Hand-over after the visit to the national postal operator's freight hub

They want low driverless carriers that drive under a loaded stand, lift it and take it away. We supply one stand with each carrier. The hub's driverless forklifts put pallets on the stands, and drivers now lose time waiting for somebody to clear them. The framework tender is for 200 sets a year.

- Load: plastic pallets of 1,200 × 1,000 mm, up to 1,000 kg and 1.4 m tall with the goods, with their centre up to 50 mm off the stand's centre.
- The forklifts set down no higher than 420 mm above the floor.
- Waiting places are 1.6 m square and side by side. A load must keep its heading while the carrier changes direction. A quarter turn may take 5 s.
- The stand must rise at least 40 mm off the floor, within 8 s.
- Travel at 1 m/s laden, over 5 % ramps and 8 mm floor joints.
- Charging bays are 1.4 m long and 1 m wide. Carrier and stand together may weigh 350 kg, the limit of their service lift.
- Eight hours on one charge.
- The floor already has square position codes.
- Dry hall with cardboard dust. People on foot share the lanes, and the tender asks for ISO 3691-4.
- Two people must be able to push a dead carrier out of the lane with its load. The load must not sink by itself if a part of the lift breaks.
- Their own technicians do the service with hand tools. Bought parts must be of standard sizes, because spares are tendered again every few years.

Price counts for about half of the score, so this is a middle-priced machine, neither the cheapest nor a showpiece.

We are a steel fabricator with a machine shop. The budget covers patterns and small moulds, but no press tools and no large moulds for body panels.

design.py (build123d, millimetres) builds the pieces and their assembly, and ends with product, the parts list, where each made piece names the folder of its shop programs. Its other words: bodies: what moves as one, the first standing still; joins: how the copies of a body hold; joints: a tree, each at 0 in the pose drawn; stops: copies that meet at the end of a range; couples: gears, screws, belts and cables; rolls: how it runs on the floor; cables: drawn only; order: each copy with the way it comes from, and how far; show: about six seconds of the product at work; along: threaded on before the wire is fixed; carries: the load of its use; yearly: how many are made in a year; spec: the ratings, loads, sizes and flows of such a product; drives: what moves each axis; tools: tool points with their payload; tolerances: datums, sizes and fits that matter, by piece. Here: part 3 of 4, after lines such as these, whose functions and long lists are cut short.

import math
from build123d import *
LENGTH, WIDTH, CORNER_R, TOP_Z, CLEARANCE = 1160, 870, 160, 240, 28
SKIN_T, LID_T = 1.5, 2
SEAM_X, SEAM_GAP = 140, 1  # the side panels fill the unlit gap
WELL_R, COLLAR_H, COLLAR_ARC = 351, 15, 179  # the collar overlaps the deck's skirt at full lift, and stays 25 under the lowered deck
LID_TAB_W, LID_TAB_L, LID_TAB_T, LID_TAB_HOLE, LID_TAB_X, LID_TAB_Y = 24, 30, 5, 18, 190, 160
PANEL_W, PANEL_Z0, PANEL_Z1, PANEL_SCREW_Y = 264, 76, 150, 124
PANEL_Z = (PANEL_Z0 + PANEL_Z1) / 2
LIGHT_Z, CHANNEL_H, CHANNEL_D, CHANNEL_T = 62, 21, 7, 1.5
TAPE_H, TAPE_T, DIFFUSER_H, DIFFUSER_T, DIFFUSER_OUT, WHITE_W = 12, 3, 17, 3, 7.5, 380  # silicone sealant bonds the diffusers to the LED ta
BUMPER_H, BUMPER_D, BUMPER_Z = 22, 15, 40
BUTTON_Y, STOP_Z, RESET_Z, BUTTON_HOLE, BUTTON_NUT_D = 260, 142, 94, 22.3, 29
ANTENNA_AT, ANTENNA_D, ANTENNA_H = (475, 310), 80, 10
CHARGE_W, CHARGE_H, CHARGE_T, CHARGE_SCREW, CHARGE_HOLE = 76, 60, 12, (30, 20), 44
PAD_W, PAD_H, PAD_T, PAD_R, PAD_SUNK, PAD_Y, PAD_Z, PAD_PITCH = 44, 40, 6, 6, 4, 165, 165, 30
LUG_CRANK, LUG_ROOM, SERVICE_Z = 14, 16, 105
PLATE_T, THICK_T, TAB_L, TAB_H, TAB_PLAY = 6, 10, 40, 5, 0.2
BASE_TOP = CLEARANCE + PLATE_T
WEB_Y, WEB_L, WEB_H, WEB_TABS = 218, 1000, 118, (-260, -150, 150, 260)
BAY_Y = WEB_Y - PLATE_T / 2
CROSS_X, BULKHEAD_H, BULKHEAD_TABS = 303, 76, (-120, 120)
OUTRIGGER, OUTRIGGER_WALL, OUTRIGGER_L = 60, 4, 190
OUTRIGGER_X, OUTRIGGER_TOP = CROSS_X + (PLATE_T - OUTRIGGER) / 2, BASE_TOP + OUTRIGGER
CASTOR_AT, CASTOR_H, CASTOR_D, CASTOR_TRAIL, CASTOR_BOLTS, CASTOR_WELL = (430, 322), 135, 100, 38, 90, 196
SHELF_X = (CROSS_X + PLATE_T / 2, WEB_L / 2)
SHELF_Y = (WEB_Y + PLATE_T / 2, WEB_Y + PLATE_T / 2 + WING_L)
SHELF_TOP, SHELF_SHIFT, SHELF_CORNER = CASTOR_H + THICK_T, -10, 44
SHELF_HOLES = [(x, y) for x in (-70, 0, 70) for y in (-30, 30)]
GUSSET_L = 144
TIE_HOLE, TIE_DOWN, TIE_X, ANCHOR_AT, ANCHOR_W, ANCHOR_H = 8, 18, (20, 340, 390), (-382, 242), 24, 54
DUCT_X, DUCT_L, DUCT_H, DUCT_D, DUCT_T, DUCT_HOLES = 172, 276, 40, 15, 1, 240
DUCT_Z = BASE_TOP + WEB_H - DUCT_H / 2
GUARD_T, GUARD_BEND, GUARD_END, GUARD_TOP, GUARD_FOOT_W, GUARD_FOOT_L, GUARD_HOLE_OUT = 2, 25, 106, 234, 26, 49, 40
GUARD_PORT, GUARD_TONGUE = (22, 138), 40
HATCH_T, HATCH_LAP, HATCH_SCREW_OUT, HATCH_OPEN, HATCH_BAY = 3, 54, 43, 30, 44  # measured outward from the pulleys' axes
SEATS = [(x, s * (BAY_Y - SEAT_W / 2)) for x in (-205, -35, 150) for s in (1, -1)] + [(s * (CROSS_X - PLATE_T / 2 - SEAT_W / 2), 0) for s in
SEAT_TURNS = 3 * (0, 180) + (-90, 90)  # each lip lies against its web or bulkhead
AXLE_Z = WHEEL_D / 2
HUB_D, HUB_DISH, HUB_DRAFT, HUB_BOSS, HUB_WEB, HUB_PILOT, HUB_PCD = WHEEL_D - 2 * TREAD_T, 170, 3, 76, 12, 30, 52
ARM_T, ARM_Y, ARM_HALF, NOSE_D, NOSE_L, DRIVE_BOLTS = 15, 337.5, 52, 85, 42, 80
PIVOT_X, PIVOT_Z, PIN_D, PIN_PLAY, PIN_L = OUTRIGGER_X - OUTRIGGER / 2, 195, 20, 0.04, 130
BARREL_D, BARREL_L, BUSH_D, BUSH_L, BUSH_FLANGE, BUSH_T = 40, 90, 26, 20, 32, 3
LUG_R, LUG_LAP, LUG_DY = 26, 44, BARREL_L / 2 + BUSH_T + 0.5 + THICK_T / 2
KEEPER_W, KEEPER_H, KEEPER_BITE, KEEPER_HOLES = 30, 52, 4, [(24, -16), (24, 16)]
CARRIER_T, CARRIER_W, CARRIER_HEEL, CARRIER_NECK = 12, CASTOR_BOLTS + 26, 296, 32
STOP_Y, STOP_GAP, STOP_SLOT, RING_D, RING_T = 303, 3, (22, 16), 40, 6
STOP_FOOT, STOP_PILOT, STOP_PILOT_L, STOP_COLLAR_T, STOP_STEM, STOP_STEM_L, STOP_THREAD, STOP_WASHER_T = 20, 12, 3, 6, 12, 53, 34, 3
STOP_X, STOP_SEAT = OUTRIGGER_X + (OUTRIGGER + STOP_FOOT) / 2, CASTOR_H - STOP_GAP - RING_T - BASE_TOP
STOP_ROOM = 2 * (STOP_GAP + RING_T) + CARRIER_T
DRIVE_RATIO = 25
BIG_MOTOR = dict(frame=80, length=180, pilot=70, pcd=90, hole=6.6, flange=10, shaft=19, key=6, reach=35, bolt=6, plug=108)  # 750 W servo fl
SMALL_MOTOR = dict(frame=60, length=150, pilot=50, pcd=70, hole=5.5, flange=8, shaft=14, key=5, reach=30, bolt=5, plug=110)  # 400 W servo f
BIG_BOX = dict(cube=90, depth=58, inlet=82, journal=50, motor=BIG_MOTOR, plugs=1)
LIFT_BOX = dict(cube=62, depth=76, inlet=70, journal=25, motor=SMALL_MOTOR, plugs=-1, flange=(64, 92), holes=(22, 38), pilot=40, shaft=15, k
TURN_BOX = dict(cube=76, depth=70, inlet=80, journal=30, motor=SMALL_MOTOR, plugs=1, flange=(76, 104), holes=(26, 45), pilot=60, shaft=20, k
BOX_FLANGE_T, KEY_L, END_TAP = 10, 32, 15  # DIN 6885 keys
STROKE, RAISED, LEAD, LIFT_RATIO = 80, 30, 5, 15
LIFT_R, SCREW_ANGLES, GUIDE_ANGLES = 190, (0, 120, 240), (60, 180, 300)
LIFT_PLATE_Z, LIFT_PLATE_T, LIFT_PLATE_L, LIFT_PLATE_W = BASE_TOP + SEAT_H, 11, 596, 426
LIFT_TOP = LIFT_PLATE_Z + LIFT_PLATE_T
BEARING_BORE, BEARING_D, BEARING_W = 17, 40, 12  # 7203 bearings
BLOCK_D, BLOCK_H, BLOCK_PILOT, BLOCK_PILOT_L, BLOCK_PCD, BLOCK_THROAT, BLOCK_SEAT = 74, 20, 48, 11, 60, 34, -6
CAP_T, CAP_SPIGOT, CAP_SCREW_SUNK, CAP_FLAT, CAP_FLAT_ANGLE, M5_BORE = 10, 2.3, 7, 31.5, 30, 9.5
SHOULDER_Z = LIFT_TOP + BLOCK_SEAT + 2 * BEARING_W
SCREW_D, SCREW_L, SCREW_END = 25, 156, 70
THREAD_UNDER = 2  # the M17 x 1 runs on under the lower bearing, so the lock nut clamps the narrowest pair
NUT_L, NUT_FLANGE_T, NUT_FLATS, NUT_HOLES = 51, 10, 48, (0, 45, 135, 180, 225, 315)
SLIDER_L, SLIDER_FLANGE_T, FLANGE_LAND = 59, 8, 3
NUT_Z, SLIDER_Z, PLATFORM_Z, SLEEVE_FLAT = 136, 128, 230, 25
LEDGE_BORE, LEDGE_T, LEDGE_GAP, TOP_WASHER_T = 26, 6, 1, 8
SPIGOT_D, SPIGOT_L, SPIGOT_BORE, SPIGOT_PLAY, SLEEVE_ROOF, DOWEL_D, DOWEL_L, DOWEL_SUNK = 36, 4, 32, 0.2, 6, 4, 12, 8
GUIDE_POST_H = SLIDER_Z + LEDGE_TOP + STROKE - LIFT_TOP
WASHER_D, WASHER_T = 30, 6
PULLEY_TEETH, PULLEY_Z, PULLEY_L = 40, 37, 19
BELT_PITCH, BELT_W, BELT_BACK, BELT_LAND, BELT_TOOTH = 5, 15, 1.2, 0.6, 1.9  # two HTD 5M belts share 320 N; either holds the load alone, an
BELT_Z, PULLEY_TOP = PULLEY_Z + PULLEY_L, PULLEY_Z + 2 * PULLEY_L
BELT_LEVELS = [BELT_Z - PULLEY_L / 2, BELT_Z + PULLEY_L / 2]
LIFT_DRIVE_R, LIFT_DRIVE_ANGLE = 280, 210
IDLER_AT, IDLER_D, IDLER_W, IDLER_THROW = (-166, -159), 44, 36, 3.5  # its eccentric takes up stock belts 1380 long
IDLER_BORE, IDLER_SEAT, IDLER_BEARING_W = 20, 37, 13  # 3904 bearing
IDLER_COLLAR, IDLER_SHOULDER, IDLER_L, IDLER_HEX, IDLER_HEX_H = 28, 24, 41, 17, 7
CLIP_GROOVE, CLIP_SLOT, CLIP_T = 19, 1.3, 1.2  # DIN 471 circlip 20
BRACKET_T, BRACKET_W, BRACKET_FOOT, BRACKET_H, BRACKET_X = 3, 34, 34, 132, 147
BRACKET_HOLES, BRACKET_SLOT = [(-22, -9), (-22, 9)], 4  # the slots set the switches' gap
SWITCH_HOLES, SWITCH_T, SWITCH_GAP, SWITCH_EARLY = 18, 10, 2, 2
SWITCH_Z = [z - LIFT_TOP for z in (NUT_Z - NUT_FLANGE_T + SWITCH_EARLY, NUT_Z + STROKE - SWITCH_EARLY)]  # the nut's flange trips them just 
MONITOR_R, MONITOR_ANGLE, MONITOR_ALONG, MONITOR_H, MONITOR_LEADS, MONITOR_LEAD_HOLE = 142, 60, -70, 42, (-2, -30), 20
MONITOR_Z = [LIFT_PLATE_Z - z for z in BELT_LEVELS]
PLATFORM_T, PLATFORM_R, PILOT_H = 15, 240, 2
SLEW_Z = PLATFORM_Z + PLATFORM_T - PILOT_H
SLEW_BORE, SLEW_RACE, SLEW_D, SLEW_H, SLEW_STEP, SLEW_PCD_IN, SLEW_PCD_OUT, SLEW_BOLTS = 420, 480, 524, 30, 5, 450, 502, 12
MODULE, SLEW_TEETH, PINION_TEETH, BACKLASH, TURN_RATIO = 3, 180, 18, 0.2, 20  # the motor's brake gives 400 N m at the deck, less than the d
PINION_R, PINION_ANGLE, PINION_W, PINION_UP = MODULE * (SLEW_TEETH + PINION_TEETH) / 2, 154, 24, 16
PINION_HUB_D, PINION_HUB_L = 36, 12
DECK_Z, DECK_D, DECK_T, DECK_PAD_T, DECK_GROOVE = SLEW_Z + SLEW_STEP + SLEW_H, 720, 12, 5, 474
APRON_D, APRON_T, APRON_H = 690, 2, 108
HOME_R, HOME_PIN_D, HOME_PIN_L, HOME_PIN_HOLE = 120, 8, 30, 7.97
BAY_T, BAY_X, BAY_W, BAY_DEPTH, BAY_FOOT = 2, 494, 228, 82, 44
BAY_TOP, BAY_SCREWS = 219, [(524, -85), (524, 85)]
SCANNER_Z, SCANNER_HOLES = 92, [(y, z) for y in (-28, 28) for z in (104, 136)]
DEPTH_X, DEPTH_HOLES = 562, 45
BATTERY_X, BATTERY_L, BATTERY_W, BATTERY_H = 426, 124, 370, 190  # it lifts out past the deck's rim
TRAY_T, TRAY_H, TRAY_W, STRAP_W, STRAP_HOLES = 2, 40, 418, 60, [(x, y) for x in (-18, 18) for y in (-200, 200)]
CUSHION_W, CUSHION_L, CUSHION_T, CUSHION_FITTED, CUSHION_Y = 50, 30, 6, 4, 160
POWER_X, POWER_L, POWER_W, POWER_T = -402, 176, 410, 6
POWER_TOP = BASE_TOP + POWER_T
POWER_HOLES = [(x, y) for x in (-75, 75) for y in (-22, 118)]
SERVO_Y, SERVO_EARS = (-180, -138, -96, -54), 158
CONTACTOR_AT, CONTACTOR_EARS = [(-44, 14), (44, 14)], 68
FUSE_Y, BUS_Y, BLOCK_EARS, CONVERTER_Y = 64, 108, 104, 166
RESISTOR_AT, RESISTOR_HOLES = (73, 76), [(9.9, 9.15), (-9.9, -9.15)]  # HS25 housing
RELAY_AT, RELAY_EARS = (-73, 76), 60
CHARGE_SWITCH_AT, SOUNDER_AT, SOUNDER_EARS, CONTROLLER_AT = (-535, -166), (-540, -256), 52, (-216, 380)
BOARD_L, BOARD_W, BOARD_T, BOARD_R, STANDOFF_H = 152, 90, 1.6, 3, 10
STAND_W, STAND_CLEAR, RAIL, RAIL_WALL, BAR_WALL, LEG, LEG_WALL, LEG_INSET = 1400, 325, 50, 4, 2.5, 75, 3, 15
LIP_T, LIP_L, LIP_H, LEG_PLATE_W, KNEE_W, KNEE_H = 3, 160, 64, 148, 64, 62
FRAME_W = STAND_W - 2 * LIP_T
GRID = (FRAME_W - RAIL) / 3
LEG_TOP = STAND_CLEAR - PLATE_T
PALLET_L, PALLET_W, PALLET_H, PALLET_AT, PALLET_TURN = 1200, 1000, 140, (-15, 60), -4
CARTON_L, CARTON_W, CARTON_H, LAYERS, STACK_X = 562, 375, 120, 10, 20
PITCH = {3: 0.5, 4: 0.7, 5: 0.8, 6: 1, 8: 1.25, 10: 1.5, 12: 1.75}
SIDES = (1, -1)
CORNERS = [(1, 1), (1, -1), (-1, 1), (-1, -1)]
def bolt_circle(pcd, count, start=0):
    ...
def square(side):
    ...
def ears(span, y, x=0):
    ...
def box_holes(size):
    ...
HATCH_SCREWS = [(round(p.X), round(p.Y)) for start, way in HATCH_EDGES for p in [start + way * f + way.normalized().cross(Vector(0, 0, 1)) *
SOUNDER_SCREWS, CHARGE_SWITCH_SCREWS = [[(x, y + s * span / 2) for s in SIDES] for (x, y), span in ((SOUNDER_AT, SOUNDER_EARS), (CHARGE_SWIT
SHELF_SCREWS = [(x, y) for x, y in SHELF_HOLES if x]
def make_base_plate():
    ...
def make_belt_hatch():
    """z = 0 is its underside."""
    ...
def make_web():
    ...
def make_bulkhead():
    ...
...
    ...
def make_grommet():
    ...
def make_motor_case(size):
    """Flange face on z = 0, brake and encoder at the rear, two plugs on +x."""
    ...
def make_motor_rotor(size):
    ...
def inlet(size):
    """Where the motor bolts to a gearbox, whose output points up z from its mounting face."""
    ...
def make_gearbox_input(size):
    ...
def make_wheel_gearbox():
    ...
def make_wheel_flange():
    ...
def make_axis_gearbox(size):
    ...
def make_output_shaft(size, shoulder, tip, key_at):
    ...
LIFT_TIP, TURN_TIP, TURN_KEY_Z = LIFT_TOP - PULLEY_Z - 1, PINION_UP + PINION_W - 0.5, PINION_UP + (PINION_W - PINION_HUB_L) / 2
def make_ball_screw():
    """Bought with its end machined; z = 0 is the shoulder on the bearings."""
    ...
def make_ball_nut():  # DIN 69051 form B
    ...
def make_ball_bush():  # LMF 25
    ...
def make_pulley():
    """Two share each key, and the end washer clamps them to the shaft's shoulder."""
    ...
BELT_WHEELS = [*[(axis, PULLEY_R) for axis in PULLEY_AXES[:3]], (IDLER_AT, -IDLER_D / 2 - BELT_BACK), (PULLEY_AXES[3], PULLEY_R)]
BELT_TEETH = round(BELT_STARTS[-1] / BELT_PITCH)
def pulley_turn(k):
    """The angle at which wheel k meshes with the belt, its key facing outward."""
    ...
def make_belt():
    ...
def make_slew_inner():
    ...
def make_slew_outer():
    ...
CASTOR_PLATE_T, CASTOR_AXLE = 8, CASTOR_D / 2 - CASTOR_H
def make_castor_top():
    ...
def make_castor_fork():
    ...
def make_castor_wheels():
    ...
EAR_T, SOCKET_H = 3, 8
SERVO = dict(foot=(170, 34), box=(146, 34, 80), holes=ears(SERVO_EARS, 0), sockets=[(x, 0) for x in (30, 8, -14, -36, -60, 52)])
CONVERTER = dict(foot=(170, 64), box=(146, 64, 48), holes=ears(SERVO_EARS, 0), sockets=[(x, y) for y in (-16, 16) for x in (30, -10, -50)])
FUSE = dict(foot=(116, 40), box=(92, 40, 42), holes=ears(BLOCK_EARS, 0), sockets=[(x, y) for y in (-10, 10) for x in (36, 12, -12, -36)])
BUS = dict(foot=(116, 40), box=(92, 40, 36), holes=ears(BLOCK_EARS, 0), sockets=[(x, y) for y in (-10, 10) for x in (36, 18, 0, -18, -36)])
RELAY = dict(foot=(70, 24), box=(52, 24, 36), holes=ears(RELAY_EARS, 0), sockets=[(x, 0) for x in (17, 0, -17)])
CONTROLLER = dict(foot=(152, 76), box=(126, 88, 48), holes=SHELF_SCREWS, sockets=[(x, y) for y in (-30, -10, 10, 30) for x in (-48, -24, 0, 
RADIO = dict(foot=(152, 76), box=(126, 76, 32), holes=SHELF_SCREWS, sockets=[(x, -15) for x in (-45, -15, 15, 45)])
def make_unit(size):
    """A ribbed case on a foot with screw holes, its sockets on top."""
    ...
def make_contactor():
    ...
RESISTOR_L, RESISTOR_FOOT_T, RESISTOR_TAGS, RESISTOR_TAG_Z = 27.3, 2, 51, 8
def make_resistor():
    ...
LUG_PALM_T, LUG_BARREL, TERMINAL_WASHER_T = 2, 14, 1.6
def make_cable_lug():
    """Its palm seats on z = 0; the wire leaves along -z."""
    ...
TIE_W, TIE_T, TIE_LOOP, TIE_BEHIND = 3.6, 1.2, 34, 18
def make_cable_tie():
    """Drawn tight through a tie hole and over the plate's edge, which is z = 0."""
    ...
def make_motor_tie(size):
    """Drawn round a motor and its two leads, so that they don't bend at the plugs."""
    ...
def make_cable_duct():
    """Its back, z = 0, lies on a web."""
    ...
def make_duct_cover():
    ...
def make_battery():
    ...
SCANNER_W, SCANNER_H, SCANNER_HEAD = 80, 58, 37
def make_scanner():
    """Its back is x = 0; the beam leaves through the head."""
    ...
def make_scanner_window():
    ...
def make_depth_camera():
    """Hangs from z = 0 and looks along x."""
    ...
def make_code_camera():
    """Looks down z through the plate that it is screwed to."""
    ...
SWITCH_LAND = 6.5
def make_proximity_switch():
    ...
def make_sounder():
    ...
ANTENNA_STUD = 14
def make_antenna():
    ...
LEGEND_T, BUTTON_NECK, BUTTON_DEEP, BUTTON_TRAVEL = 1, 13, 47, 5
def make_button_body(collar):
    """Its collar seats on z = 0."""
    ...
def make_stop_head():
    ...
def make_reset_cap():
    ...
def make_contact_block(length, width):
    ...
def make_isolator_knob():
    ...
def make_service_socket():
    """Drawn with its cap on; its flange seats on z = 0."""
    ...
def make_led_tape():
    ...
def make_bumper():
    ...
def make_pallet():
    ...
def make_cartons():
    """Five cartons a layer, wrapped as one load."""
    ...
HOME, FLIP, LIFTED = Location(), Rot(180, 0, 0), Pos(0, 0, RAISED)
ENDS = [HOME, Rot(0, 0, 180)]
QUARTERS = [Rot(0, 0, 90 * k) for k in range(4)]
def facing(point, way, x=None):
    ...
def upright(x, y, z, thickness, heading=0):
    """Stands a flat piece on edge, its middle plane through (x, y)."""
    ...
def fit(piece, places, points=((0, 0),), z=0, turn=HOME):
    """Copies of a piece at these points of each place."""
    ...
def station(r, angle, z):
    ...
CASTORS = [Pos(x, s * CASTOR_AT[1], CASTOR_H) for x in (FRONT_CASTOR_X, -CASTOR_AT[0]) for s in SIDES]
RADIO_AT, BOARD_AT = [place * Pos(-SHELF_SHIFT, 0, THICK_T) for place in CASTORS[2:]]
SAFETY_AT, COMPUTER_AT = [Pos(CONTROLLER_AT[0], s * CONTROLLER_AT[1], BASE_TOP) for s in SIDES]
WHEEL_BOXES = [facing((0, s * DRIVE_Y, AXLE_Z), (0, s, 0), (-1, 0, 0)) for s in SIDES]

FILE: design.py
WHEEL_MOTORS = [place * inlet(BIG_BOX).location for place in WHEEL_BOXES]
WHEELS = [place * Pos(0, 0, NOSE_L) for place in WHEEL_BOXES]
PIVOTS = [facing((PIVOT_X, s * ARM_Y, PIVOT_Z), (0, s, 0), (1, 0, 0)) for s in SIDES]
LUG_FACE = LUG_DY + THICK_T / 2
STOP_POSTS = [Pos(STOP_X, s * STOP_Y, BASE_TOP) for s in SIDES]
HATCH, LIFT_PLATE = Pos(0, 0, CLEARANCE - HATCH_T), Pos(0, 0, LIFT_PLATE_Z)
SCREWS = [station(LIFT_R, a, 0) for a in SCREW_ANGLES]
GUIDES = [station(LIFT_R, a, 0) for a in GUIDE_ANGLES]
PULLEYS = [Pos(*BELT_WHEELS[k][0]) * Rot(0, 0, pulley_turn(k)) for k in (0, 1, 4, 2)]  # the three screws, then the gearbox
LIFT_GEARBOX = station(LIFT_DRIVE_R, LIFT_DRIVE_ANGLE, LIFT_TOP) * Rot(0, 180, 0)
LIFT_MOTOR = LIFT_GEARBOX * inlet(LIFT_BOX).location
IDLER, ECCENTRIC = Pos(*IDLER_AT, BELT_Z - IDLER_BEARING_W / 2), Pos(*IDLER_AT, LIFT_PLATE_Z)
BRACKET, MONITOR = Pos(BRACKET_X, 0, LIFT_TOP), station(MONITOR_R, MONITOR_ANGLE, LIFT_PLATE_Z) * Pos(0, MONITOR_ALONG) * Rot(0, 180, 0)
PLATFORM = LIFTED * Pos(0, 0, PLATFORM_Z)
SWITCHES = [BRACKET * facing((0, 0, z), (1, 0, 0), (0, 1, 0)) for z in SWITCH_Z] + [PLATFORM * Pos(HOME_R, 0, PLATFORM_T) * Rot(0, 0, 90)]
MONITORS = [MONITOR * facing((0, 0, z), (1, 0, 0), (0, 1, 0)) for z in MONITOR_Z]
CODE_CAMERA = Pos(0, 0, LIFT_TOP)
TURN_GEARBOX = PLATFORM * station(PINION_R, PINION_ANGLE, 0) * Rot(0, 0, 180)
TURN_MOTOR = TURN_GEARBOX * inlet(TURN_BOX).location
PINION = TURN_GEARBOX * Rot(0, 0, 180 / PINION_TEETH)
WASHERS = [PINION * Pos(0, 0, PINION_UP + PINION_W)] + [place * Pos(0, 0, PULLEY_Z) * FLIP for place in PULLEYS]
SLEW = LIFTED * Pos(0, 0, SLEW_Z)
DECK = LIFTED * Pos(0, 0, DECK_Z)
POWER = Pos(POWER_X, 0, POWER_TOP)
SERVOS = [POWER * Pos(0, y) for y in SERVO_Y]
CONTACTORS = [POWER * Pos(x, y) for x, y in CONTACTOR_AT] + [Pos(*CHARGE_SWITCH_AT, BASE_TOP) * Rot(0, 0, 90)]  # two for the drives, one for the charge pads
RESISTOR, PRECHARGE = POWER * Pos(*RESISTOR_AT), POWER * Pos(*RELAY_AT) * Rot(0, 0, 90)
TIE_OFF = TIE_LOOP / 2 - 2
TIES = ([Pos(ANCHOR_AT[0], s * ANCHOR_AT[1], SHELF_TOP + ANCHOR_H) * Rot(0, 0, 90) for s in SIDES]
        + [Pos(sx * TIE_X[0], sy * (SHELF_Y[0] - TIE_OFF), BASE_TOP + WEB_H) for sx, sy in ((1, 1), (-1, 1), (-1, -1))]
        + [PLATFORM * facing((0, PLATFORM_TIE[1] - TIE_DOWN, PLATFORM_T - TIE_OFF), (0, -1, 0), (1, 0, 0))])
DUCTS = [facing((sx * DUCT_X, sy * BAY_Y, DUCT_Z), (0, -sy, 0), (1, 0, 0)) for sy, sx in CORNERS]
FUSE_AT, BUS_AT, CONVERTER_AT = [POWER * Pos(0, y) for y in (FUSE_Y, BUS_Y, CONVERTER_Y)]
TRAY = Pos(BATTERY_X, 0, BASE_TOP)
FRONT, REAR = FACES = [end * FACE.location for end in ENDS]
STOPS = [end * STOP_FACE * Pos(0, 0, LEGEND_T) for end in ENDS]
STOP_NUT_IN = CORNER_R - math.sqrt((CORNER_R - SKIN_T) ** 2 - BUTTON_NUT_D ** 2 / 4)  # the nut's rim bears in the skirt's curve
RESET, RELEASE, ISOLATOR, SERVICE = FRONT * Pos(BUTTON_Y, RESET_Z), REAR * Pos(-BUTTON_Y, RESET_Z), REAR * Pos(-BUTTON_Y, STOP_Z), REAR * Pos(-PAD_Y, SERVICE_Z)
CHARGES = [REAR * Pos(s * PAD_Y, PAD_Z) for s in SIDES]  # plus, minus
PADS = [place * Pos(0, 0, CHARGE_T - PAD_SUNK) for place in CHARGES]
LUGS = [place * Pos(*TERMINAL_AT) * Rot(0, 0, -90) for place in PADS]
FLANKS = [end * Plane.XZ.offset(WIDTH / 2).location for end in ENDS]
ANTENNAS = [end * Pos(*ANTENNA_AT, TOP_Z) for end in ENDS]
LIGHTS = [end * Pos(0, 0, LIGHT_Z) for end in ENDS]
RAIL_Z, LEG_AT = STAND_CLEAR + RAIL / 2, STAND_W / 2 - LEG_INSET - LEG / 2
KNEE_OUT = LEG / 2 - 2 * LEG_WALL - LIP_T / 2
PALLET = Pos(*PALLET_AT, STAND_CLEAR + RAIL) * Rot(0, 0, PALLET_TURN)

if __name__ == "__main__":
    m3x10, m4x8, m5x16, m6x20, m8x25 = make_cap_screw(3, 10), make_cap_screw(4, 8), make_cap_screw(5, 16), make_cap_screw(6, 20), make_cap_screw(8, 25)
    m6x12, cover_screw, button_nut = make_cap_screw(6, 12), make_button_screw(5, 8), make_washer(22, BUTTON_NUT_D, 6)
    small_case, small_rotor, flat_switch = make_motor_case(SMALL_MOTOR), make_motor_rotor(SMALL_MOTOR), make_proximity_switch()
    diffuser, controller, contacts, button_body, button_cap = make_end_diffuser(), make_unit(CONTROLLER), make_contact_block(38, 20), make_button_body(8), make_reset_cap()
    m3x6, standoff, grommet = make_cap_screw(3, 6), make_standoff(), make_grommet()
    assembly = Compound(children=[
        Pos(0, 0, CLEARANCE) * make_base_plate(),  # Base plate-1
        *fit(make_web(), [upright(0, s * WEB_Y, BASE_TOP, PLATE_T) for s in SIDES]),  # Web
        *fit(make_bulkhead(), [upright(s * CROSS_X, 0, BASE_TOP, PLATE_T, 90) for s in SIDES]),  # Bulkhead

        *fit(make_outrigger(), [Pos(OUTRIGGER_X, s * (SHELF_Y[0] + OUTRIGGER_L / 2), BASE_TOP + OUTRIGGER / 2) * Rot(0, 0, s * 90) for s in SIDES]),  # Outrigger
        *fit(make_wing(), [upright(-CROSS_X, s * SHELF_Y[0], BASE_TOP, PLATE_T, s * 90) for s in SIDES]),  # Wing
        *fit(make_castor_gusset(), [upright(-SHELF_X[0] - GUSSET_L / 2, s * (SHELF_Y[1] - PLATE_T / 2), (BASE_TOP + CASTOR_H) / 2, PLATE_T) for s in SIDES]),  # Castor gusset
        *fit(make_castor_plate(), [CASTORS[2] * Pos(0, 0, THICK_T) * Rot(0, 180, 0), CASTORS[3] * Rot(0, 0, 180)]),  # Castor plate
        *fit(make_pivot_lug(), [upright(PIVOT_X, s * (ARM_Y + way * LUG_DY), PIVOT_Z, THICK_T) for s in SIDES for way in SIDES]),  # Pivot lug
        *fit(make_lift_seat(), [Pos(x, y) * Rot(0, 0, turn) for (x, y), turn in zip(SEATS, SEAT_TURNS)], z=BASE_TOP),  # Lift seat
        *fit(make_stop_post(), STOP_POSTS),  # Stop post
        *fit(make_cover_post(), ENDS, POST_SCREWS, BASE_TOP),  # Cover post
        *fit(make_cable_anchor(), [upright(ANCHOR_AT[0], s * ANCHOR_AT[1], SHELF_TOP, PLATE_T, 90) for s in SIDES]),  # Cable anchor
        *fit(make_seam_post(), [upright(sx * SEAM_X, sy * (WIDTH / 2 - SKIN_T - PLATE_T / 2), BASE_TOP, PLATE_T) for sx, sy in CORNERS]),  # Seam post
        HATCH * make_belt_hatch(),  # Belt hatch-1
        *fit(make_sunk_screw(4, 8), [HATCH], HATCH_SCREWS, 0, FLIP),  # Hatch screw, thread lock

        *fit(make_castor_top(), CASTORS),  # Castor top
        *fit(make_castor_fork(), CASTORS),  # Castor fork
        *fit(make_castor_wheels(), CASTORS, [(-CASTOR_TRAIL, 0)], CASTOR_AXLE, Rot(90, 0, 0)),  # Castor wheels
        *fit(make_cap_screw(8, 16), CASTORS, square(CASTOR_BOLTS), -CASTOR_PLATE_T, FLIP),  # Castor screw, thread lock

        *fit(make_rocker_arm(), [upright(0, s * ARM_Y, AXLE_Z, ARM_T) for s in SIDES]),  # Rocker arm
        *fit(make_rocker_barrel(), PIVOTS),  # Rocker barrel
        *fit(make_castor_carrier(), [CASTORS[0], CASTORS[1] * Pos(0, 0, CARRIER_T) * FLIP]),  # Castor carrier
        *fit(make_pivot_bush(), [place * turn for place in PIVOTS for turn in (HOME, FLIP)], z=BARREL_L / 2),  # Pivot bush
        *fit(make_pivot_pin(), PIVOTS, z=LUG_FACE),  # Pivot pin
        *fit(make_keeper(), PIVOTS, z=LUG_FACE),  # Keeper
        *fit(make_cap_screw(6, 16), PIVOTS, KEEPER_HOLES, LUG_FACE + PLATE_T),  # Keeper screw, thread lock
        *fit(make_stop_ring(), [place * Pos(0, 0, z) for z in (0, STOP_ROOM - RING_T) for place in STOP_POSTS], z=STOP_SEAT),  # Stop ring
        *fit(make_washer(13, 37, STOP_WASHER_T), STOP_POSTS, z=STOP_SEAT + STOP_ROOM),  # Jack washer
        *fit(make_nut(STOP_STEM, 18, 10.8, 3.6), STOP_POSTS, z=STOP_SEAT + STOP_ROOM + STOP_WASHER_T),  # Jack nut
        *fit(make_wheel_gearbox(), WHEEL_BOXES),  # Wheel gearbox
        *fit(make_wheel_flange(), WHEEL_BOXES),  # Wheel gearbox output
        *fit(make_gearbox_input(BIG_BOX), WHEEL_MOTORS),  # Wheel gearbox input
        *fit(m8x25, WHEEL_BOXES, square(DRIVE_BOLTS), ARM_T),  # Wheel gearbox screw, thread lock
        *fit(make_motor_case(BIG_MOTOR), WHEEL_MOTORS),  # Wheel motor
        *fit(make_motor_rotor(BIG_MOTOR), WHEEL_MOTORS),  # Wheel motor rotor
        *fit(m6x20, WHEEL_MOTORS, bolt_circle(BIG_MOTOR["pcd"], 4, 45), -BIG_MOTOR["flange"], FLIP),  # Wheel motor screw, thread lock
        *fit(make_wheel_hub(), WHEELS),  # Wheel hub
        *fit(make_wheel_tread(), WHEELS),  # Wheel tread
        *fit(m8x25, WHEELS, bolt_circle(HUB_PCD, 6), HUB_WEB),  # Wheel screw, thread lock

        LIFT_PLATE * make_lift_plate(),  # Lift plate-1
        *fit(make_cap_screw(10, 25), [HOME], SEATS, LIFT_TOP),  # Lift plate screw, thread lock
        *fit(make_bearing_block(), SCREWS, z=LIFT_TOP),  # Bearing block
        *fit(make_bearing_cap(), SCREWS, z=SHOULDER_Z),  # Bearing cap
        *fit(make_cap_screw(5, 20), SCREWS, CAP_SCREWS, LIFT_TOP + CAP_SCREW_SUNK, FLIP),  # Cap screw, thread lock
        *fit(make_sunk_screw(6, 25), [LIFT_PLATE], BLOCK_SCREWS, 0, FLIP),  # Block screw, thread lock
        *fit(make_bearing_ring(BEARING_BORE, BEARING_D, BEARING_W, "outer"), [place * Pos(0, 0, -k * BEARING_W) for place in SCREWS for k in (1, 2)], z=SHOULDER_Z),  # Screw bearing outer
        *fit(make_bearing_ring(BEARING_BORE, BEARING_D, BEARING_W, "inner"), [place * Pos(0, 0, -k * BEARING_W) for place in SCREWS for k in (1, 2)], z=SHOULDER_Z),  # Screw bearing inner
        *fit(make_lock_nut(), SCREWS, z=LIFT_TOP + BLOCK_SEAT),  # Lock nut
        *fit(make_ball_screw(), PULLEYS[:3], z=SHOULDER_Z),  # Ball screw
        *fit(make_ball_nut(), SCREWS, z=NUT_Z + RAISED),  # Ball nut
        *fit(make_nut_sleeve(), SCREWS, z=NUT_Z + RAISED),  # Nut sleeve
        *fit(m6x20, SCREWS, NUT_SCREWS, NUT_Z + RAISED - NUT_FLANGE_T, FLIP),  # Nut screw, thread lock
        *fit(make_guide_post(), GUIDES, z=LIFT_TOP),  # Guide post
        *fit(make_sunk_screw(6, 25), [LIFT_PLATE], FOOT_SCREWS, 0, FLIP),  # Post screw, thread lock
        *fit(make_ball_bush(), GUIDES, z=SLIDER_Z + RAISED),  # Ball bush
        *fit(make_bush_sleeve(), GUIDES, z=SLIDER_Z + RAISED),  # Bush sleeve
        *fit(m5x16, GUIDES, NUT_SCREWS, SLIDER_Z + RAISED - FLANGE_LAND, FLIP),  # Flange screw, thread lock
        *fit(make_dowel(DOWEL_D, DOWEL_L, 0.4), [PLATFORM], SLEEVE_DOWELS, -DOWEL_SUNK),  # Sleeve dowel
        *fit(make_stop_washer(), GUIDES, z=LIFT_TOP + GUIDE_POST_H),  # Stop washer
        *fit(make_sunk_screw(8, 25), GUIDES, z=LIFT_TOP + GUIDE_POST_H + TOP_WASHER_T),  # Stop washer screw, thread lock
        *fit(make_end_washer(), WASHERS),  # End washer
        *fit(make_sunk_screw(6, 16), WASHERS, z=WASHER_T),  # End screw, thread lock
        *fit(make_pulley(), [place * Pos(0, 0, z) for z in (PULLEY_Z, BELT_Z) for place in PULLEYS]),  # Pulley
        *fit(make_key(LIFT_BOX), PULLEYS, [(LIFT_BOX["shaft"] / 2 - LIFT_BOX["sunk"], 0)], BELT_Z, Rot(0, 90, 0)),  # Key
        *fit(make_belt(), [Pos(0, 0, z) for z in BELT_LEVELS]),  # Lift belt
        IDLER * make_idler_roller(),  # Idler roller-1
        IDLER * make_bearing_ring(IDLER_BORE, IDLER_SEAT, IDLER_BEARING_W, "outer"),  # Idler bearing outer-1
        IDLER * make_bearing_ring(IDLER_BORE, IDLER_SEAT, IDLER_BEARING_W, "inner"),  # Idler bearing inner-1
        ECCENTRIC * make_idler_axle(),  # Idler axle-1
        IDLER * Pos(0, 0, -CLIP_SLOT) * make_circlip(),  # Idler circlip-1
        ECCENTRIC * Pos(IDLER_THROW, 0, -IDLER_L) * FLIP * make_cap_screw(6, 50),  # Idler screw, thread lock-1
        LIFT_GEARBOX * make_axis_gearbox(LIFT_BOX),  # Lift gearbox-1
        PULLEYS[3] * Pos(0, 0, LIFT_TOP) * FLIP * make_output_shaft(LIFT_BOX, LIFT_TOP - PULLEY_TOP, LIFT_TIP, LIFT_TOP - BELT_Z),  # Lift gearbox output-1
        LIFT_MOTOR * make_gearbox_input(LIFT_BOX),  # Lift gearbox input-1
        LIFT_MOTOR * small_case,  # Lift motor-1
        LIFT_MOTOR * small_rotor,  # Lift motor rotor-1
        *fit(m6x20, [box * Pos(x, y) for box, size in ((LIFT_GEARBOX, LIFT_BOX), (TURN_GEARBOX, TURN_BOX)) for x, y in box_holes(size)], z=-BOX_FLANGE_T, turn=FLIP),  # Gearbox screw, thread lock
        *fit(m5x16, [LIFT_MOTOR, TURN_MOTOR], bolt_circle(SMALL_MOTOR["pcd"], 4, 45), -SMALL_MOTOR["flange"], FLIP),  # Motor screw, thread lock
        BRACKET * make_switch_bracket(),  # Switch bracket-1
        MONITOR * make_monitor_bracket(),  # Monitor bracket-1
        *fit(m4x8, [BRACKET, MONITOR], BRACKET_HOLES, BRACKET_T),  # Bracket screw, thread lock
        *fit(flat_switch, SWITCHES),  # Proximity switch
        *fit(flat_switch, MONITORS),  # Belt monitor
        *fit(m3x10, SWITCHES + MONITORS, ears(SWITCH_HOLES, 0), SWITCH_LAND),  # Switch screw, thread lock
        CODE_CAMERA * make_code_camera(),  # Code camera-1
        *fit(m4x8, [CODE_CAMERA], CAMERA_SCREWS, EAR_T),  # Code camera screw, thread lock

        PLATFORM * make_platform(),  # Platform-1
        *fit(m5x16, [PLATFORM], SLEEVE_SCREWS, PLATFORM_T - SLEEVE_BORE_DEPTH),  # Platform screw, thread lock
        TURN_GEARBOX * make_axis_gearbox(TURN_BOX),  # Turntable gearbox-1
        PINION * make_output_shaft(TURN_BOX, PINION_UP - PINION_HUB_L, TURN_TIP, TURN_KEY_Z),  # Turntable gearbox output-1
        TURN_MOTOR * make_gearbox_input(TURN_BOX),  # Turntable gearbox input-1
        TURN_MOTOR * small_case,  # Turntable motor-1
        TURN_MOTOR * small_rotor,  # Turntable motor rotor-1
        PINION * Pos(0, 0, PINION_UP) * make_pinion(),  # Pinion-1
        PINION * Pos(TURN_BOX["shaft"] / 2 - TURN_BOX["sunk"], 0, TURN_KEY_Z) * Rot(0, 90, 0) * make_key(TURN_BOX),  # Pinion key-1
        SLEW * make_slew_inner(),  # Slewing ring inner-1
        SLEW * make_slew_outer(),  # Slewing ring gear-1
        *fit(make_cap_screw(8, 30), [SLEW], PLATFORM_TAPS[8], SLEW_H - 11),  # Ring screw, thread lock
        DECK * make_deck(),  # Deck-1
        DECK * Pos(0, 0, -APRON_H) * make_deck_skirt(),  # Deck skirt-1
        DECK * Pos(0, 0, DECK_T) * make_deck_pad(),  # Deck pad-1
        Pos(0, 0, CLEARANCE) * make_camera_window(),  # Camera window-1
        PLATFORM * Pos(HOME_R, 0, PLATFORM_T + SWITCH_T + SWITCH_GAP) * make_dowel(HOME_PIN_D, HOME_PIN_L, 0.6),  # Home pin-1
        *fit(make_sunk_screw(8, 25), [DECK], DECK_SCREWS, DECK_T),  # Deck screw, thread lock

        POWER * Pos(0, 0, -POWER_T) * make_power_panel(),  # Power panel-1
        *fit(m6x12, [POWER], POWER_HOLES),  # Power panel screw, thread lock
        *fit(make_unit(SERVO), SERVOS),  # Servo drive
        *fit(make_contactor(), CONTACTORS),  # Contactor
        *fit(m4x8, [HOME], CHARGE_SWITCH_SCREWS, BASE_TOP + EAR_T),  # Contactor screw, thread lock
        RESISTOR * make_resistor(),  # Precharge resistor-1
        PRECHARGE * make_unit(RELAY),  # Precharge relay-1
        *fit(m3x6, [POWER], RESISTOR_SCREWS, RESISTOR_FOOT_T),  # Resistor screw, thread lock
        FUSE_AT * make_unit(FUSE),  # Main fuse-1
        BUS_AT * make_unit(BUS),  # Distribution block-1
        CONVERTER_AT * make_unit(CONVERTER),  # Converter-1
        *fit(m4x8, [POWER], UNIT_SCREWS, EAR_T),  # Unit screw, thread lock
        SAFETY_AT * controller,  # Safety controller-1
        COMPUTER_AT * controller,  # Computer-1
        RADIO_AT * make_unit(RADIO),  # Radio-1
        *fit(m4x8, [SAFETY_AT, COMPUTER_AT, RADIO_AT], SHELF_SCREWS, EAR_T),  # Controller screw, thread lock
        *fit(standoff, [BOARD_AT], SHELF_HOLES),  # Standoff
        BOARD_AT * Pos(0, 0, STANDOFF_H) * make_interface_board(),  # Interface board-1
        *fit(m4x8, [BOARD_AT], SHELF_HOLES, STANDOFF_H + BOARD_T),  # Board screw, thread lock
        Pos(*SOUNDER_AT, BASE_TOP) * make_sounder(),  # Sounder-1
        *fit(m4x8, [HOME], SOUNDER_SCREWS, BASE_TOP + EAR_T),  # Sounder screw, thread lock
        TRAY * make_battery_tray(),  # Battery tray-1
        TRAY * Pos(0, 0, TRAY_T) * make_battery(),  # Battery-1
        TRAY * Pos(0, 0, TRAY_T) * make_battery_strap(),  # Battery strap-1
        *fit(make_battery_pad(), [TRAY], [(0, s * CUSHION_Y) for s in SIDES], STRAP_TOP - CUSHION_T),  # Battery pad
        *fit(make_cap_screw(6, 10), [TRAY], STRAP_HOLES, 2 * TRAY_T),  # Strap screw, thread lock
        *fit(make_sensor_bay(), ENDS),  # Sensor bay
        *fit(make_cap_screw(6, 8), ENDS, BAY_SCREWS, BASE_TOP + BAY_T),  # Bay screw, thread lock
        *fit(grommet, [end * Plane.XZ.offset(s * (BAY_W - BAY_T) / 2).location for end in ENDS for s in SIDES], [(BAY_PORT_X, z) for z in BAY_PORT_Z]),  # Grommet
        *fit(make_scanner(), ENDS, [(BAY_X + BAY_T, 0)], SCANNER_Z),  # Safety scanner
        *fit(make_scanner_window(), ENDS, [(BAY_X + BAY_T + SCANNER_W / 2, 0)], SCANNER_Z + SCANNER_H),  # Safety scanner window
        *fit(make_button_screw(5, 10), [end * Plane.YZ.offset(BAY_X).location for end in ENDS], SCANNER_HOLES, 0, FLIP),  # Scanner screw, thread lock
        Pos(DEPTH_X, 0, BAY_TOP - BAY_T) * make_depth_camera(),  # Depth camera-1
        *fit(m3x6, [HOME], DEPTH_SCREWS, BAY_TOP),  # Depth camera screw, thread lock
        *fit(make_cable_duct(), DUCTS),  # Cable duct
        *fit(make_button_screw(4, 6), DUCTS, ears(DUCT_HOLES, 0), DUCT_T),  # Duct screw, thread lock
        *fit(make_duct_cover(), DUCTS),  # Duct cover
        *fit(standoff, ENDS[1:], GUARD_SCREWS, SHELF_TOP),  # Standoff
        ENDS[1] * make_cable_guard(),  # Cable guard-1
        ENDS[1] * Plane.YZ.offset(WELL_R + GUARD_T / 2).location * Pos(*GUARD_PORT) * grommet,  # Grommet
        *fit(make_button_screw(4, 8), ENDS[1:], GUARD_SCREWS, GUARD_Z + GUARD_T),  # Guard screw, thread lock
        *fit(make_cable_tie(), TIES),  # Cable tie
        *fit(make_motor_tie(BIG_MOTOR), WHEEL_MOTORS, z=-BIG_MOTOR["plug"] - TIE_BEHIND),  # Wheel motor tie
        TURN_MOTOR * Pos(0, 0, -SMALL_MOTOR["plug"] - TIE_BEHIND) * make_motor_tie(SMALL_MOTOR),  # Turntable motor tie-1

        ENDS[0] * make_front_skirt(),  # Front skirt-1
        ENDS[1] * make_rear_skirt(),  # Rear skirt-1
        *fit(make_lid_tab(), [end * Location((x, y), turn) for end in ENDS for x, y, turn in LID_TABS], z=TOP_Z - LID_T - LID_TAB_T),  # Lid tab
        *fit(make_top_cover(), ENDS, z=TOP_Z - LID_T),  # Top cover
        *fit(make_well_collar(), ENDS, z=TOP_Z - LID_T),  # Well collar
        *fit(cover_screw, ENDS, LID_SCREWS, TOP_Z),  # Top screw, thread lock
        *fit(make_side_panel(), FLANKS, z=-SKIN_T),  # Side panel
        *fit(cover_screw, FLANKS, SIDE_SCREWS + [(s * x, z) for x, z in SKIRT_SCREWS for s in SIDES]),  # Side screw, thread lock
        *fit(make_light_channel(), LIGHTS),  # Light channel
        *fit(make_led_tape(), LIGHTS),  # LED tape
        *fit(make_corner_diffuser(), [place * turn for place in LIGHTS for turn in (HOME, FLIP)]),  # Corner diffuser
        FRONT * Pos(0, LIGHT_Z, DIFFUSER_OUT - DIFFUSER_T) * diffuser,  # Headlight diffuser-1
        REAR * Pos(0, LIGHT_Z, DIFFUSER_OUT - DIFFUSER_T) * diffuser,  # Tail light diffuser-1
        *fit(make_bumper(), ENDS, z=BUMPER_Z),  # Bumper edge
        FRONT * Pos(0, PANEL_Z, -2 * SKIN_T) * make_end_panel(),  # End panel-1
        *fit(make_button_screw(4, 8), [FRONT], ears(2 * PANEL_SCREW_Y, PANEL_Z)),  # End panel screw, thread lock
        *fit(make_nut(4, 7, 3.2), [FRONT], ears(2 * PANEL_SCREW_Y, PANEL_Z), -2 * SKIN_T, FLIP),  # End panel nut
        *fit(make_charge_plate(), CHARGES),  # Charge plate
        *fit(make_button_screw(5, 12), CHARGES, CHARGE_SCREWS, -SKIN_T, FLIP),  # Charge plate screw
        *fit(make_charge_pad(), PADS),  # Charge pad

        *fit(make_sunk_screw(4, 12), PADS, PAD_SCREWS, PAD_T),  # Charge pad screw
        *fit(make_sunk_screw(6, 20), PADS, [TERMINAL_AT], PAD_T),  # Charge terminal
        *fit(make_cable_lug(), LUGS),  # Charge lug
        *fit(make_washer(6.4, 12, TERMINAL_WASHER_T), LUGS, z=-LUG_PALM_T, turn=FLIP),  # Charge terminal washer
        *fit(make_nut(6, 10, 5.2, 1.8), LUGS, z=-LUG_PALM_T - TERMINAL_WASHER_T, turn=FLIP),  # Charge lug nut
        SERVICE * make_service_socket(),  # Service socket-1
        SERVICE * Pos(0, 0, -SKIN_T) * FLIP * button_nut,  # Service socket nut-1
        *fit(make_washer(BUTTON_HOLE, 60, LEGEND_T), STOPS, z=-LEGEND_T),  # Emergency stop disc
        *fit(button_body, STOPS),  # Emergency stop body
        *fit(make_stop_head(), STOPS),  # Emergency stop button
        *fit(button_nut, STOPS, z=-LEGEND_T - STOP_NUT_IN, turn=FLIP),  # Emergency stop nut
        *fit(contacts, STOPS),  # Emergency stop contacts
        RESET * button_body,  # Reset body-1
        RESET * button_cap,  # Reset button-1
        RESET * Pos(0, 0, -SKIN_T) * FLIP * button_nut,  # Reset nut-1
        RESET * contacts,  # Reset contacts-1
        RELEASE * button_body,  # Brake release body-1
        RELEASE * button_cap,  # Brake release button-1
        RELEASE * Pos(0, 0, -SKIN_T) * FLIP * button_nut,  # Brake release nut-1
        RELEASE * contacts,  # Brake release contacts-1
        ISOLATOR * make_button_body(4),  # Isolator body-1
        ISOLATOR * make_isolator_knob(),  # Isolator knob-1
        ISOLATOR * Pos(0, 0, -SKIN_T) * FLIP * button_nut,  # Isolator nut-1
        ISOLATOR * make_contact_block(54, 54),  # Isolator contacts-1
        *fit(make_antenna(), ANTENNAS),  # Antenna
        *fit(make_nut(12, 15, 2.5), ANTENNAS, z=-LID_T, turn=FLIP),  # Antenna nut

        *fit(make_long_rail(), ENDS, [(0, 1.5 * GRID)], RAIL_Z),  # Long rail
        *fit(make_cross_rail(), [QUARTERS[1]], [(0, k * GRID) for k in (1.5, 0.5, -0.5, -1.5)], RAIL_Z),  # Cross rail
        *fit(make_short_bar(), [HOME], [(k * GRID, s * GRID / 2) for k in (-1, 0, 1) for s in SIDES], RAIL_Z),  # Short bar
        *fit(make_leg_plate(), QUARTERS, [(FRAME_W / 2, FRAME_W / 2)], LEG_TOP),  # Leg plate
        *fit(make_stand_leg(), QUARTERS, [(LEG_AT, LEG_AT)], LEG_TOP - LEG_L / 2, Rot(0, 90, 0)),  # Stand leg
        *fit(make_leg_foot(), QUARTERS, [(LEG_AT, LEG_AT)]),  # Leg foot
        *fit(make_leg_gusset(), [q * upright(s * (LEG_AT - LEG / 2), LEG_AT + KNEE_OUT, LEG_TOP, LIP_T, 90 + s * 90) for q in QUARTERS for s in SIDES]),  # Leg gusset
        *fit(make_corner_lip(), QUARTERS, [(STAND_W / 2, STAND_W / 2)], LEG_TOP),  # Corner lip
        PALLET * make_pallet(),  # Pallet-1
        PALLET * Pos(STACK_X, 0, PALLET_H) * make_cartons(),  # Cartons-1
    ])


# The product

def full(name):
    """Every screw that goes into metal goes in with thread lock."""
    return f"{name}, thread lock" if name.endswith(" screw") and name not in ("Ball screw", "Charge plate screw", "Charge pad screw") else name


def batch(name, count, k=0):
    """Names of the k-th lot of so many copies."""
    return [f"{full(name)}-{k * count + n}" for n in range(1, count + 1)]


def each(k, *names):
    return [f"{full(name)}-{k + 1}" for name in names]


def spot(place, x=0, y=0, z=0):
    return [round(v, 3) for v in (place * Pos(x, y, z)).position]


def toward(place, x, y, z):
    return [round(v, 6) for v in (place * Pos(x, y, z)).position - place.position]


def made(name, material, finish, **more):
    return {name: {"folder": name.lower().replace(" ", "_"), "material": material, "finish": finish, **more}}


def bought(name, what, finish=None, grams=None, **more):
    return {name: {"bought": what, **({"finish": finish} if finish else {}), **({"grams": grams} if grams else {}), **more}}


def threads(m, points, z0, z1, place=HOME, pitch=None, male=False):
    return [{"male": male, "d": m, "pitch": pitch or PITCH[m], "from": spot(place, x, y, z0), "to": spot(place, x, y, z1)} for x, y in points]


def motor_threads(size):
    return threads(size["motor"]["bolt"], bolt_circle(size["motor"]["pcd"], 4, 45), 0, 13, inlet(size).location)


S235, DC01, C45, ALUMINIUM = "mild steel S235", "steel DC01", "steel C45", "aluminium 6061-T6"
BLACK, GREY, BLUE, ZINC, BRIGHT, DARK = "#101012 paint", "#3a3d42 paint", "#2f4fb4 paint", "zinc steel", "steel", "blackened steel"
AMBER, CENTRE = "#ff5a1e plastic", [(0, 0)]
CHASSIS_PIECES = ["Base plate", "Web", "Bulkhead", "Outrigger", "Wing", "Castor gusset", "Castor plate", "Pivot lug", "Lift seat", "Cover post", "Seam post", "Cable anchor"]
STAND_PIECES = {"Long rail": 2, "Cross rail": 4, "Short bar": 6, "Leg plate": 4, "Stand leg": 4, "Leg foot": 4, "Leg gusset": 8, "Corner lip": 4}
FASTENERS = {
    "ISO4762 M3x6": ["Depth camera screw", "Resistor screw"], "ISO4762 M3x10": ["Switch screw"],
    "ISO4762 M4x8": ["Bracket screw", "Code camera screw", "Unit screw", "Controller screw", "Board screw", "Sounder screw", "Contactor screw"],
    "ISO4762 M5x16": ["Flange screw", "Motor screw", "Platform screw"], "ISO4762 M5x20": ["Cap screw"], "ISO4762 M6x8": ["Bay screw"], "ISO4762 M6x10": ["Strap screw"],
    "ISO4762 M6x12": ["Power panel screw"], "ISO4762 M6x16": ["Keeper screw"], "ISO4762 M6x20": ["Wheel motor screw", "Gearbox screw", "Nut screw"], "ISO4762 M6x50": ["Idler screw"],
    "ISO4762 M8x16": ["Castor screw"], "ISO4762 M8x25": ["Wheel gearbox screw", "Wheel screw"], "ISO4762 M8x30": ["Ring screw"], "ISO4762 M10x25": ["Lift plate screw"],
    "ISO7380 M4x6": ["Duct screw"], "ISO7380 M4x8": ["End panel screw", "Guard screw"],
    "ISO7380 M5x8": ["Top screw", "Side screw"], "ISO7380 M5x10": ["Scanner screw"], "ISO7380 M5x12": ["Charge plate screw"],
    "ISO10642 M4x8": ["Hatch screw"], "ISO10642 M4x12": ["Charge pad screw"], "ISO10642 M6x16": ["End screw"], "ISO10642 M6x20": ["Charge terminal"],
    "ISO10642 M6x25": ["Post screw", "Block screw"], "ISO10642 M8x25": ["Deck screw", "Stop washer screw"], "ISO2338 4x12": ["Sleeve dowel"],
    "ISO4032 M4": ["End panel nut"], "ISO7040 M6": ["Charge lug nut"], "ISO7040 M12": ["Jack nut"]}
BLACK_FASTENERS = ["Top screw", "Side screw", "End panel screw"]

CASTOR = f"AGV twin-wheel swivel castor {CASTOR_D}, polyurethane, 700 kg, sealed bearings"
WHEEL_MOTOR = "servo motor 48 V 750 W, 2.4 N m, 3000 rpm, with 4 N m brake and sin/cos safety encoder"
AXIS_MOTOR = "servo motor 48 V 400 W, 1.27 N m, 3000 rpm, with 2 N m brake and absolute encoder"
WHEEL_GEARBOX = f"right-angle planetary wheel gearbox {DRIVE_RATIO}:1, size 90, flange output on taper roller bearings"
LIFT_REDUCER, TURN_REDUCER = [f"right-angle planetary gearbox {ratio}:1, size {size}" for ratio, size in ((LIFT_RATIO, 60), (TURN_RATIO, 80))]
BALL_SCREW = f"ball screw {SCREW_D} x {LEAD} with flanged nut SFU 2505, wipers and machined end"
SCREW_BEARING, IDLER_BEARING = "angular contact ball bearing 7203 B 2RS, 17 x 40 x 12", "double-row ball bearing 3904 2RS, 20 x 37 x 13"
SLEWING_RING = f"four-point slewing ring bearing, {SLEW_RACE} raceway, sealed, {SLEW_TEETH} outer teeth of module {MODULE}"
SCANNER = "safety laser scanner 24 V 4 W, 9 m field, PL d"
TRUNKING = f"PVC cable trunking {DUCT_H} x {DUCT_D} with snap-on cover, cut to {DUCT_L}"
STOP_BUTTON = "emergency stop button 22 mm, low 40 mm head, twist release, 2 NC, 24 V, with yellow disc"
RESET_BUTTON, MAIN_SWITCH = "lit push button 22 mm, 1 NO, 24 V", "battery isolator switch 22 mm, 60 V DC 100 A"
RELEASE_BUTTON, CHARGE_SOCKET = "push button 22 mm, spring return, 2 NO, 24 V", "two-pole touch-safe panel socket 22 mm, 60 V DC 40 A, with cap"
NECK = threads(22, CENTRE, 0, -BUTTON_NECK, pitch=1.5, male=True)
NECK_NUT = threads(22, CENTRE, 0, 6, pitch=1.5)

PIECES = [
    *[made(name, S235, GREY) for name in CHASSIS_PIECES + ["Rocker arm", "Rocker barrel", "Castor carrier"]],
    made("Stop post", S235, GREY, threads=threads(STOP_STEM, CENTRE, STOP_TOP, STOP_TOP - STOP_THREAD, male=True)),
    *[made(name, S235, ZINC) for name in ("Keeper", "Lift plate", "Belt hatch")], *[made(name, C45, ZINC) for name in ("End washer", "Stop washer")],
    *[made(name, C45, DARK) for name in ("Bearing block", "Bearing cap", "Idler roller", "Idler axle")],
    made("Pivot pin", C45, BRIGHT), made("Guide post", "bearing steel 100Cr6", BRIGHT),
    made("Stop ring", "rubber NBR", "black rubber"),
    made("Wheel hub", "cast iron", "cast iron"), made("Wheel tread", "TPU", "#6b2a1c plastic"),
    *[made(name, ALUMINIUM, "aluminium") for name in ("Nut sleeve", "Bush sleeve", "Platform")], made("Pinion", "alloy steel 42CrMo4", DARK),
    made("Deck", "aluminium 5052-H32", BLACK), made("Deck skirt", "aluminium 5052-H32", BLACK), made("Deck pad", "rubber NBR", "black rubber"), made("Battery pad", "foam", "black rubber"),
    *[made(name, DC01, BLACK) for name in ("Front skirt", "Rear skirt", "Top cover", "Well collar", "Side panel", "Sensor bay")], made("Lid tab", S235, BLACK),
    *[made(name, DC01, ZINC) for name in ("Switch bracket", "Monitor bracket", "Battery tray", "Battery strap", "Cable guard")],
    made("Light channel", "aluminium 6063-T6", BLACK), made("Corner diffuser", "acrylic", AMBER),
    made("Headlight diffuser", "acrylic", "white plastic", folder="end_diffuser"), made("Tail light diffuser", "acrylic", AMBER, folder="end_diffuser"),
    made("Camera window", "acrylic", "clear"), made("End panel", "stainless steel 304", "stainless steel"), made("Charge plate", "acetal (POM)", "black plastic"), made("Charge pad", "copper", "nickel"),
    made("Power panel", "aluminium 5052-H32", "aluminium"), made("Interface board", "FR4", "green plastic"),
    *[made(name, S235, BLUE) for name in STAND_PIECES],

    *[bought(full(name), what, DARK if name in BLACK_FASTENERS else None) for what, names in FASTENERS.items() for name in names],
    bought("Jack washer", "large washer ISO 7093 M12", ZINC, 22), bought("Charge terminal washer", "conical contact washer M6, 12 across", ZINC, 1),
    bought("Idler circlip", "external circlip DIN471 20 x 1.2, spring steel", DARK, 1.5, material="spring steel", flexible=True),
    bought("Charge lug", "right-angle crimp lug 10 mm2, M6", "tin", 4, material="copper, tinned"),
    *[bought(name, "cable tie 3.6 wide", "black plastic", 1, material="PA6", flexible=True) for name in ("Cable tie", "Wheel motor tie", "Turntable motor tie")],
    bought("Cable duct", TRUNKING, "grey plastic", 27, material="PVC"), bought("Duct cover", TRUNKING, "grey plastic", 17, material="PVC", flexible=True),
    bought("Key", "parallel key DIN6885 A 5 x 5 x 32, steel C45", BRIGHT, 6, material=C45), bought("Pinion key", "parallel key DIN6885 A 6 x 6 x 32, steel C45", BRIGHT, 8.6, material=C45),
    bought("Home pin", "hardened dowel pin ISO 8734 8 m6 x 30", BRIGHT, 12),
    bought("Standoff", "male-female hexagon standoff M4 x 10 + 8, 7 across flats, brass", "brass", 3.61, material="brass",
           threads=threads(4, CENTRE, -1.5 * PITCH[4], -STANDOFF_THREAD, male=True) + threads(4, CENTRE, STANDOFF_H, STANDOFF_H - STANDOFF_THREAD)),
    bought("Pivot bush", "flanged sintered bush 20 x 26 x 20, flange 32 x 3", "bronze", 35),
    bought("Grommet", "rubber grommet for a 25 hole, 19 bore", "black rubber", 3, material="rubber"),
    bought("Castor top", CASTOR, ZINC, 900), bought("Castor fork", CASTOR, ZINC, 1400), bought("Castor wheels", CASTOR, "#6b2a1c plastic", 1500),
    bought("Wheel gearbox", WHEEL_GEARBOX, "aluminium", 3700, threads=threads(8, square(DRIVE_BOLTS), 0, -12) + motor_threads(BIG_BOX)),
    bought("Wheel gearbox output", WHEEL_GEARBOX, BRIGHT, 1600, threads=threads(8, bolt_circle(HUB_PCD, 6), NOSE_L, NOSE_L - 17)),
    bought("Wheel gearbox input", WHEEL_GEARBOX, BRIGHT, 200),
    bought("Wheel motor", WHEEL_MOTOR, "black paint", 2600), bought("Wheel motor rotor", WHEEL_MOTOR, BRIGHT, 900),
    *[bought(f"{axis} {part}", what, finish, grams, **more) for axis, reducer, size, case in (("Lift", LIFT_REDUCER, LIFT_BOX, 1600), ("Turntable", TURN_REDUCER, TURN_BOX, 2800))
      for part, what, finish, grams, more in (("gearbox", reducer, "aluminium", case, {"threads": motor_threads(size)}), ("gearbox input", reducer, BRIGHT, 100, {}),
                                              ("motor", AXIS_MOTOR, "black paint", 1400, {}), ("motor rotor", AXIS_MOTOR, BRIGHT, 400, {}))],
    bought("Lift gearbox output", LIFT_REDUCER, BRIGHT, 500, threads=threads(6, CENTRE, LIFT_TIP, LIFT_TIP - END_TAP)),
    bought("Turntable gearbox output", TURN_REDUCER, BRIGHT, 900, threads=threads(6, CENTRE, TURN_TIP, TURN_TIP - END_TAP)),
    bought("Ball screw", BALL_SCREW, BRIGHT, 640, threads=threads(BEARING_BORE, CENTRE, THREAD_UNDER - 2 * BEARING_W, PULLEY_TOP - SHOULDER_Z, pitch=1, male=True) + threads(6, CENTRE, -SCREW_END, END_TAP - SCREW_END)),
    bought("Ball nut", BALL_SCREW, BRIGHT, 420),
    bought("Lock nut", "bearing lock nut KM 3, M17 x 1, self-locking", DARK, 14, threads=threads(BEARING_BORE, CENTRE, 0, -5, pitch=1)),
    bought("Screw bearing outer", SCREW_BEARING, BRIGHT, 35), bought("Screw bearing inner", SCREW_BEARING, BRIGHT, 30),
    bought("Idler bearing outer", IDLER_BEARING, BRIGHT, 28), bought("Idler bearing inner", IDLER_BEARING, BRIGHT, 24),
    bought("Ball bush", "linear ball bush 25 x 40 x 59, flanged, 980 N dynamic, 1570 N static", BRIGHT, 340),
    bought("Pulley", f"timing pulley HTD 5M, {PULLEY_TEETH} teeth, for a belt {BELT_W} wide, no hub, 15 bore with keyway timed to a tooth, steel", DARK, 410),
    bought("Lift belt", f"timing belt HTD 5M, {BELT_TEETH * BELT_PITCH} long, {BELT_W} wide", "black rubber", 80, material="rubber", flexible=True),
    bought("Slewing ring inner", SLEWING_RING, DARK, 9000), bought("Slewing ring gear", SLEWING_RING, DARK, 10000, threads=threads(8, DECK_SCREWS, SLEW_STEP + SLEW_H + PILOT_H, SLEW_STEP + SLEW_H + PILOT_H - 20)),
    bought("Battery", "lithium-ion NMC battery 48 V 42 Ah with fuse, protection board, thermistors and CAN", "#2b4a78 paint", 16500),
    bought("Main fuse", "two-bar fuse holder with main fuse 80 A, charge fuse 50 A, service fuse 40 A, control fuse 10 A and precharge fuse 2 A, 58 V DC", "black plastic", 180),
    bought("Contactor", "DC contactor 48 V 100 A, 24 V coil with suppressor, mirror contact", "black plastic", 400),
    bought("Precharge resistor", "aluminium-housed resistor 47 ohm 25 W", "brass", 16),
    bought("Precharge relay", "relay 60 V DC 6 A with force-guided contacts, 24 V coil with suppressor", "grey plastic", 60),
    bought("Distribution block", "two-pole distribution block 125 A with branch fuses 2 x 30 A and 2 x 20 A, 58 V DC", "grey plastic", 250),
    bought("Servo drive", "servo drive 48 V 20 A, 60 A peak, CANopen, safe torque off, brake output, encoder pass-through", "aluminium", 450),
    bought("Converter", "DC-DC converter 48 V to 24 V 10 A", "aluminium", 700),
    bought("Safety controller", "safety controller 24 V 6 W with speed monitoring", "#e3b505 plastic", 600),
    bought("Computer", "fanless navigation computer 24 V 35 W with inertial sensor", "aluminium", 1000),
    bought("Radio", "wireless LAN client 24 V 6 W with two antenna ports", "grey paint", 350),
    bought("Antenna", "puck antenna 2.4 and 5 GHz, 80 across, M12 stud", "#1c1c1e plastic", 70, threads=threads(12, CENTRE, 0, -ANTENNA_STUD, pitch=1, male=True)),
    bought("Antenna nut", "panel nut M12 x 1", "nickel", 2, threads=threads(12, CENTRE, 0, 2.5, pitch=1)),
    bought("Safety scanner", SCANNER, "#e3b505 paint", 550, threads=threads(5, [(y, z - SCANNER_Z) for y, z in SCANNER_HOLES], 0, 11, Plane.YZ.location)),
    bought("Safety scanner window", SCANNER, "#15151a plastic", 120),
    bought("Depth camera", "stereo depth camera 5 V 3 W, USB 3", "aluminium", 75, threads=threads(3, [(0, y) for _, y in DEPTH_SCREWS], 0, -6)),
    bought("Code camera", "code reading camera 24 V 3 W with ring light", "black paint", 130),
    bought("Proximity switch", "inductive proximity switch 24 V, PNP, normally closed, 5 mm range, flat", "#e07a1a plastic", 25),
    bought("Belt monitor", "photoelectric proximity switch 24 V, PNP, 10 mm range with background suppression, flat", "#2b4a78 plastic", 25),
    bought("Sounder", "sounder 24 V 30 mA", "black plastic", 30),
    bought("Emergency stop disc", STOP_BUTTON, "#f2c200 plastic", 4), bought("Emergency stop body", STOP_BUTTON, "black plastic", 20, threads=NECK),
    bought("Emergency stop button", STOP_BUTTON, "#c8141e plastic", 15), bought("Emergency stop nut", STOP_BUTTON, "black plastic", 3, threads=NECK_NUT),
    bought("Emergency stop contacts", STOP_BUTTON, "black plastic", 25),
    bought("Reset body", RESET_BUTTON, "black plastic", 15, threads=NECK), bought("Reset button", RESET_BUTTON, "#e0701a plastic", 4),
    bought("Reset nut", RESET_BUTTON, "black plastic", 3, threads=NECK_NUT), bought("Reset contacts", RESET_BUTTON, "black plastic", 25),
    bought("Brake release body", RELEASE_BUTTON, "black plastic", 15, threads=NECK), bought("Brake release button", RELEASE_BUTTON, "#2b4a78 plastic", 4),
    bought("Brake release nut", RELEASE_BUTTON, "black plastic", 3, threads=NECK_NUT), bought("Brake release contacts", RELEASE_BUTTON, "black plastic", 25),
    bought("Service socket", CHARGE_SOCKET, "black plastic", 40, threads=NECK), bought("Service socket nut", CHARGE_SOCKET, "black plastic", 3, threads=NECK_NUT),
    bought("Isolator body", MAIN_SWITCH, "black plastic", 20, threads=NECK), bought("Isolator knob", MAIN_SWITCH, "black plastic", 20),
    bought("Isolator nut", MAIN_SWITCH, "black plastic", 3, threads=NECK_NUT), bought("Isolator contacts", MAIN_SWITCH, "grey plastic", 160),
    bought("LED tape", "LED tape 24 V 15 W in a silicone sleeve 12 x 3, amber, red and white, self-adhesive", "white plastic", 60, material="silicone", flexible=True),
    bought("Bumper edge", "pressure-sensitive safety bumper 24 V, skinned polyurethane foam, self-adhesive, made to shape", "black rubber", 350, material="foam"),
    bought("Pallet", "plastic pallet 1200 x 1000", "#1f4fc8 plastic", 15000, material="PP", prop=True),
    bought("Cartons", "fifty cartons in stretch film", "#a5804a paint", 125000, material="card", prop=True),
]

HANDS = ("left", "right")
QUARTER_NAMES = ("front left", "front right", "rear left", "rear right")
STAND = [copy for name, count in STAND_PIECES.items() for copy in batch(name, count)]
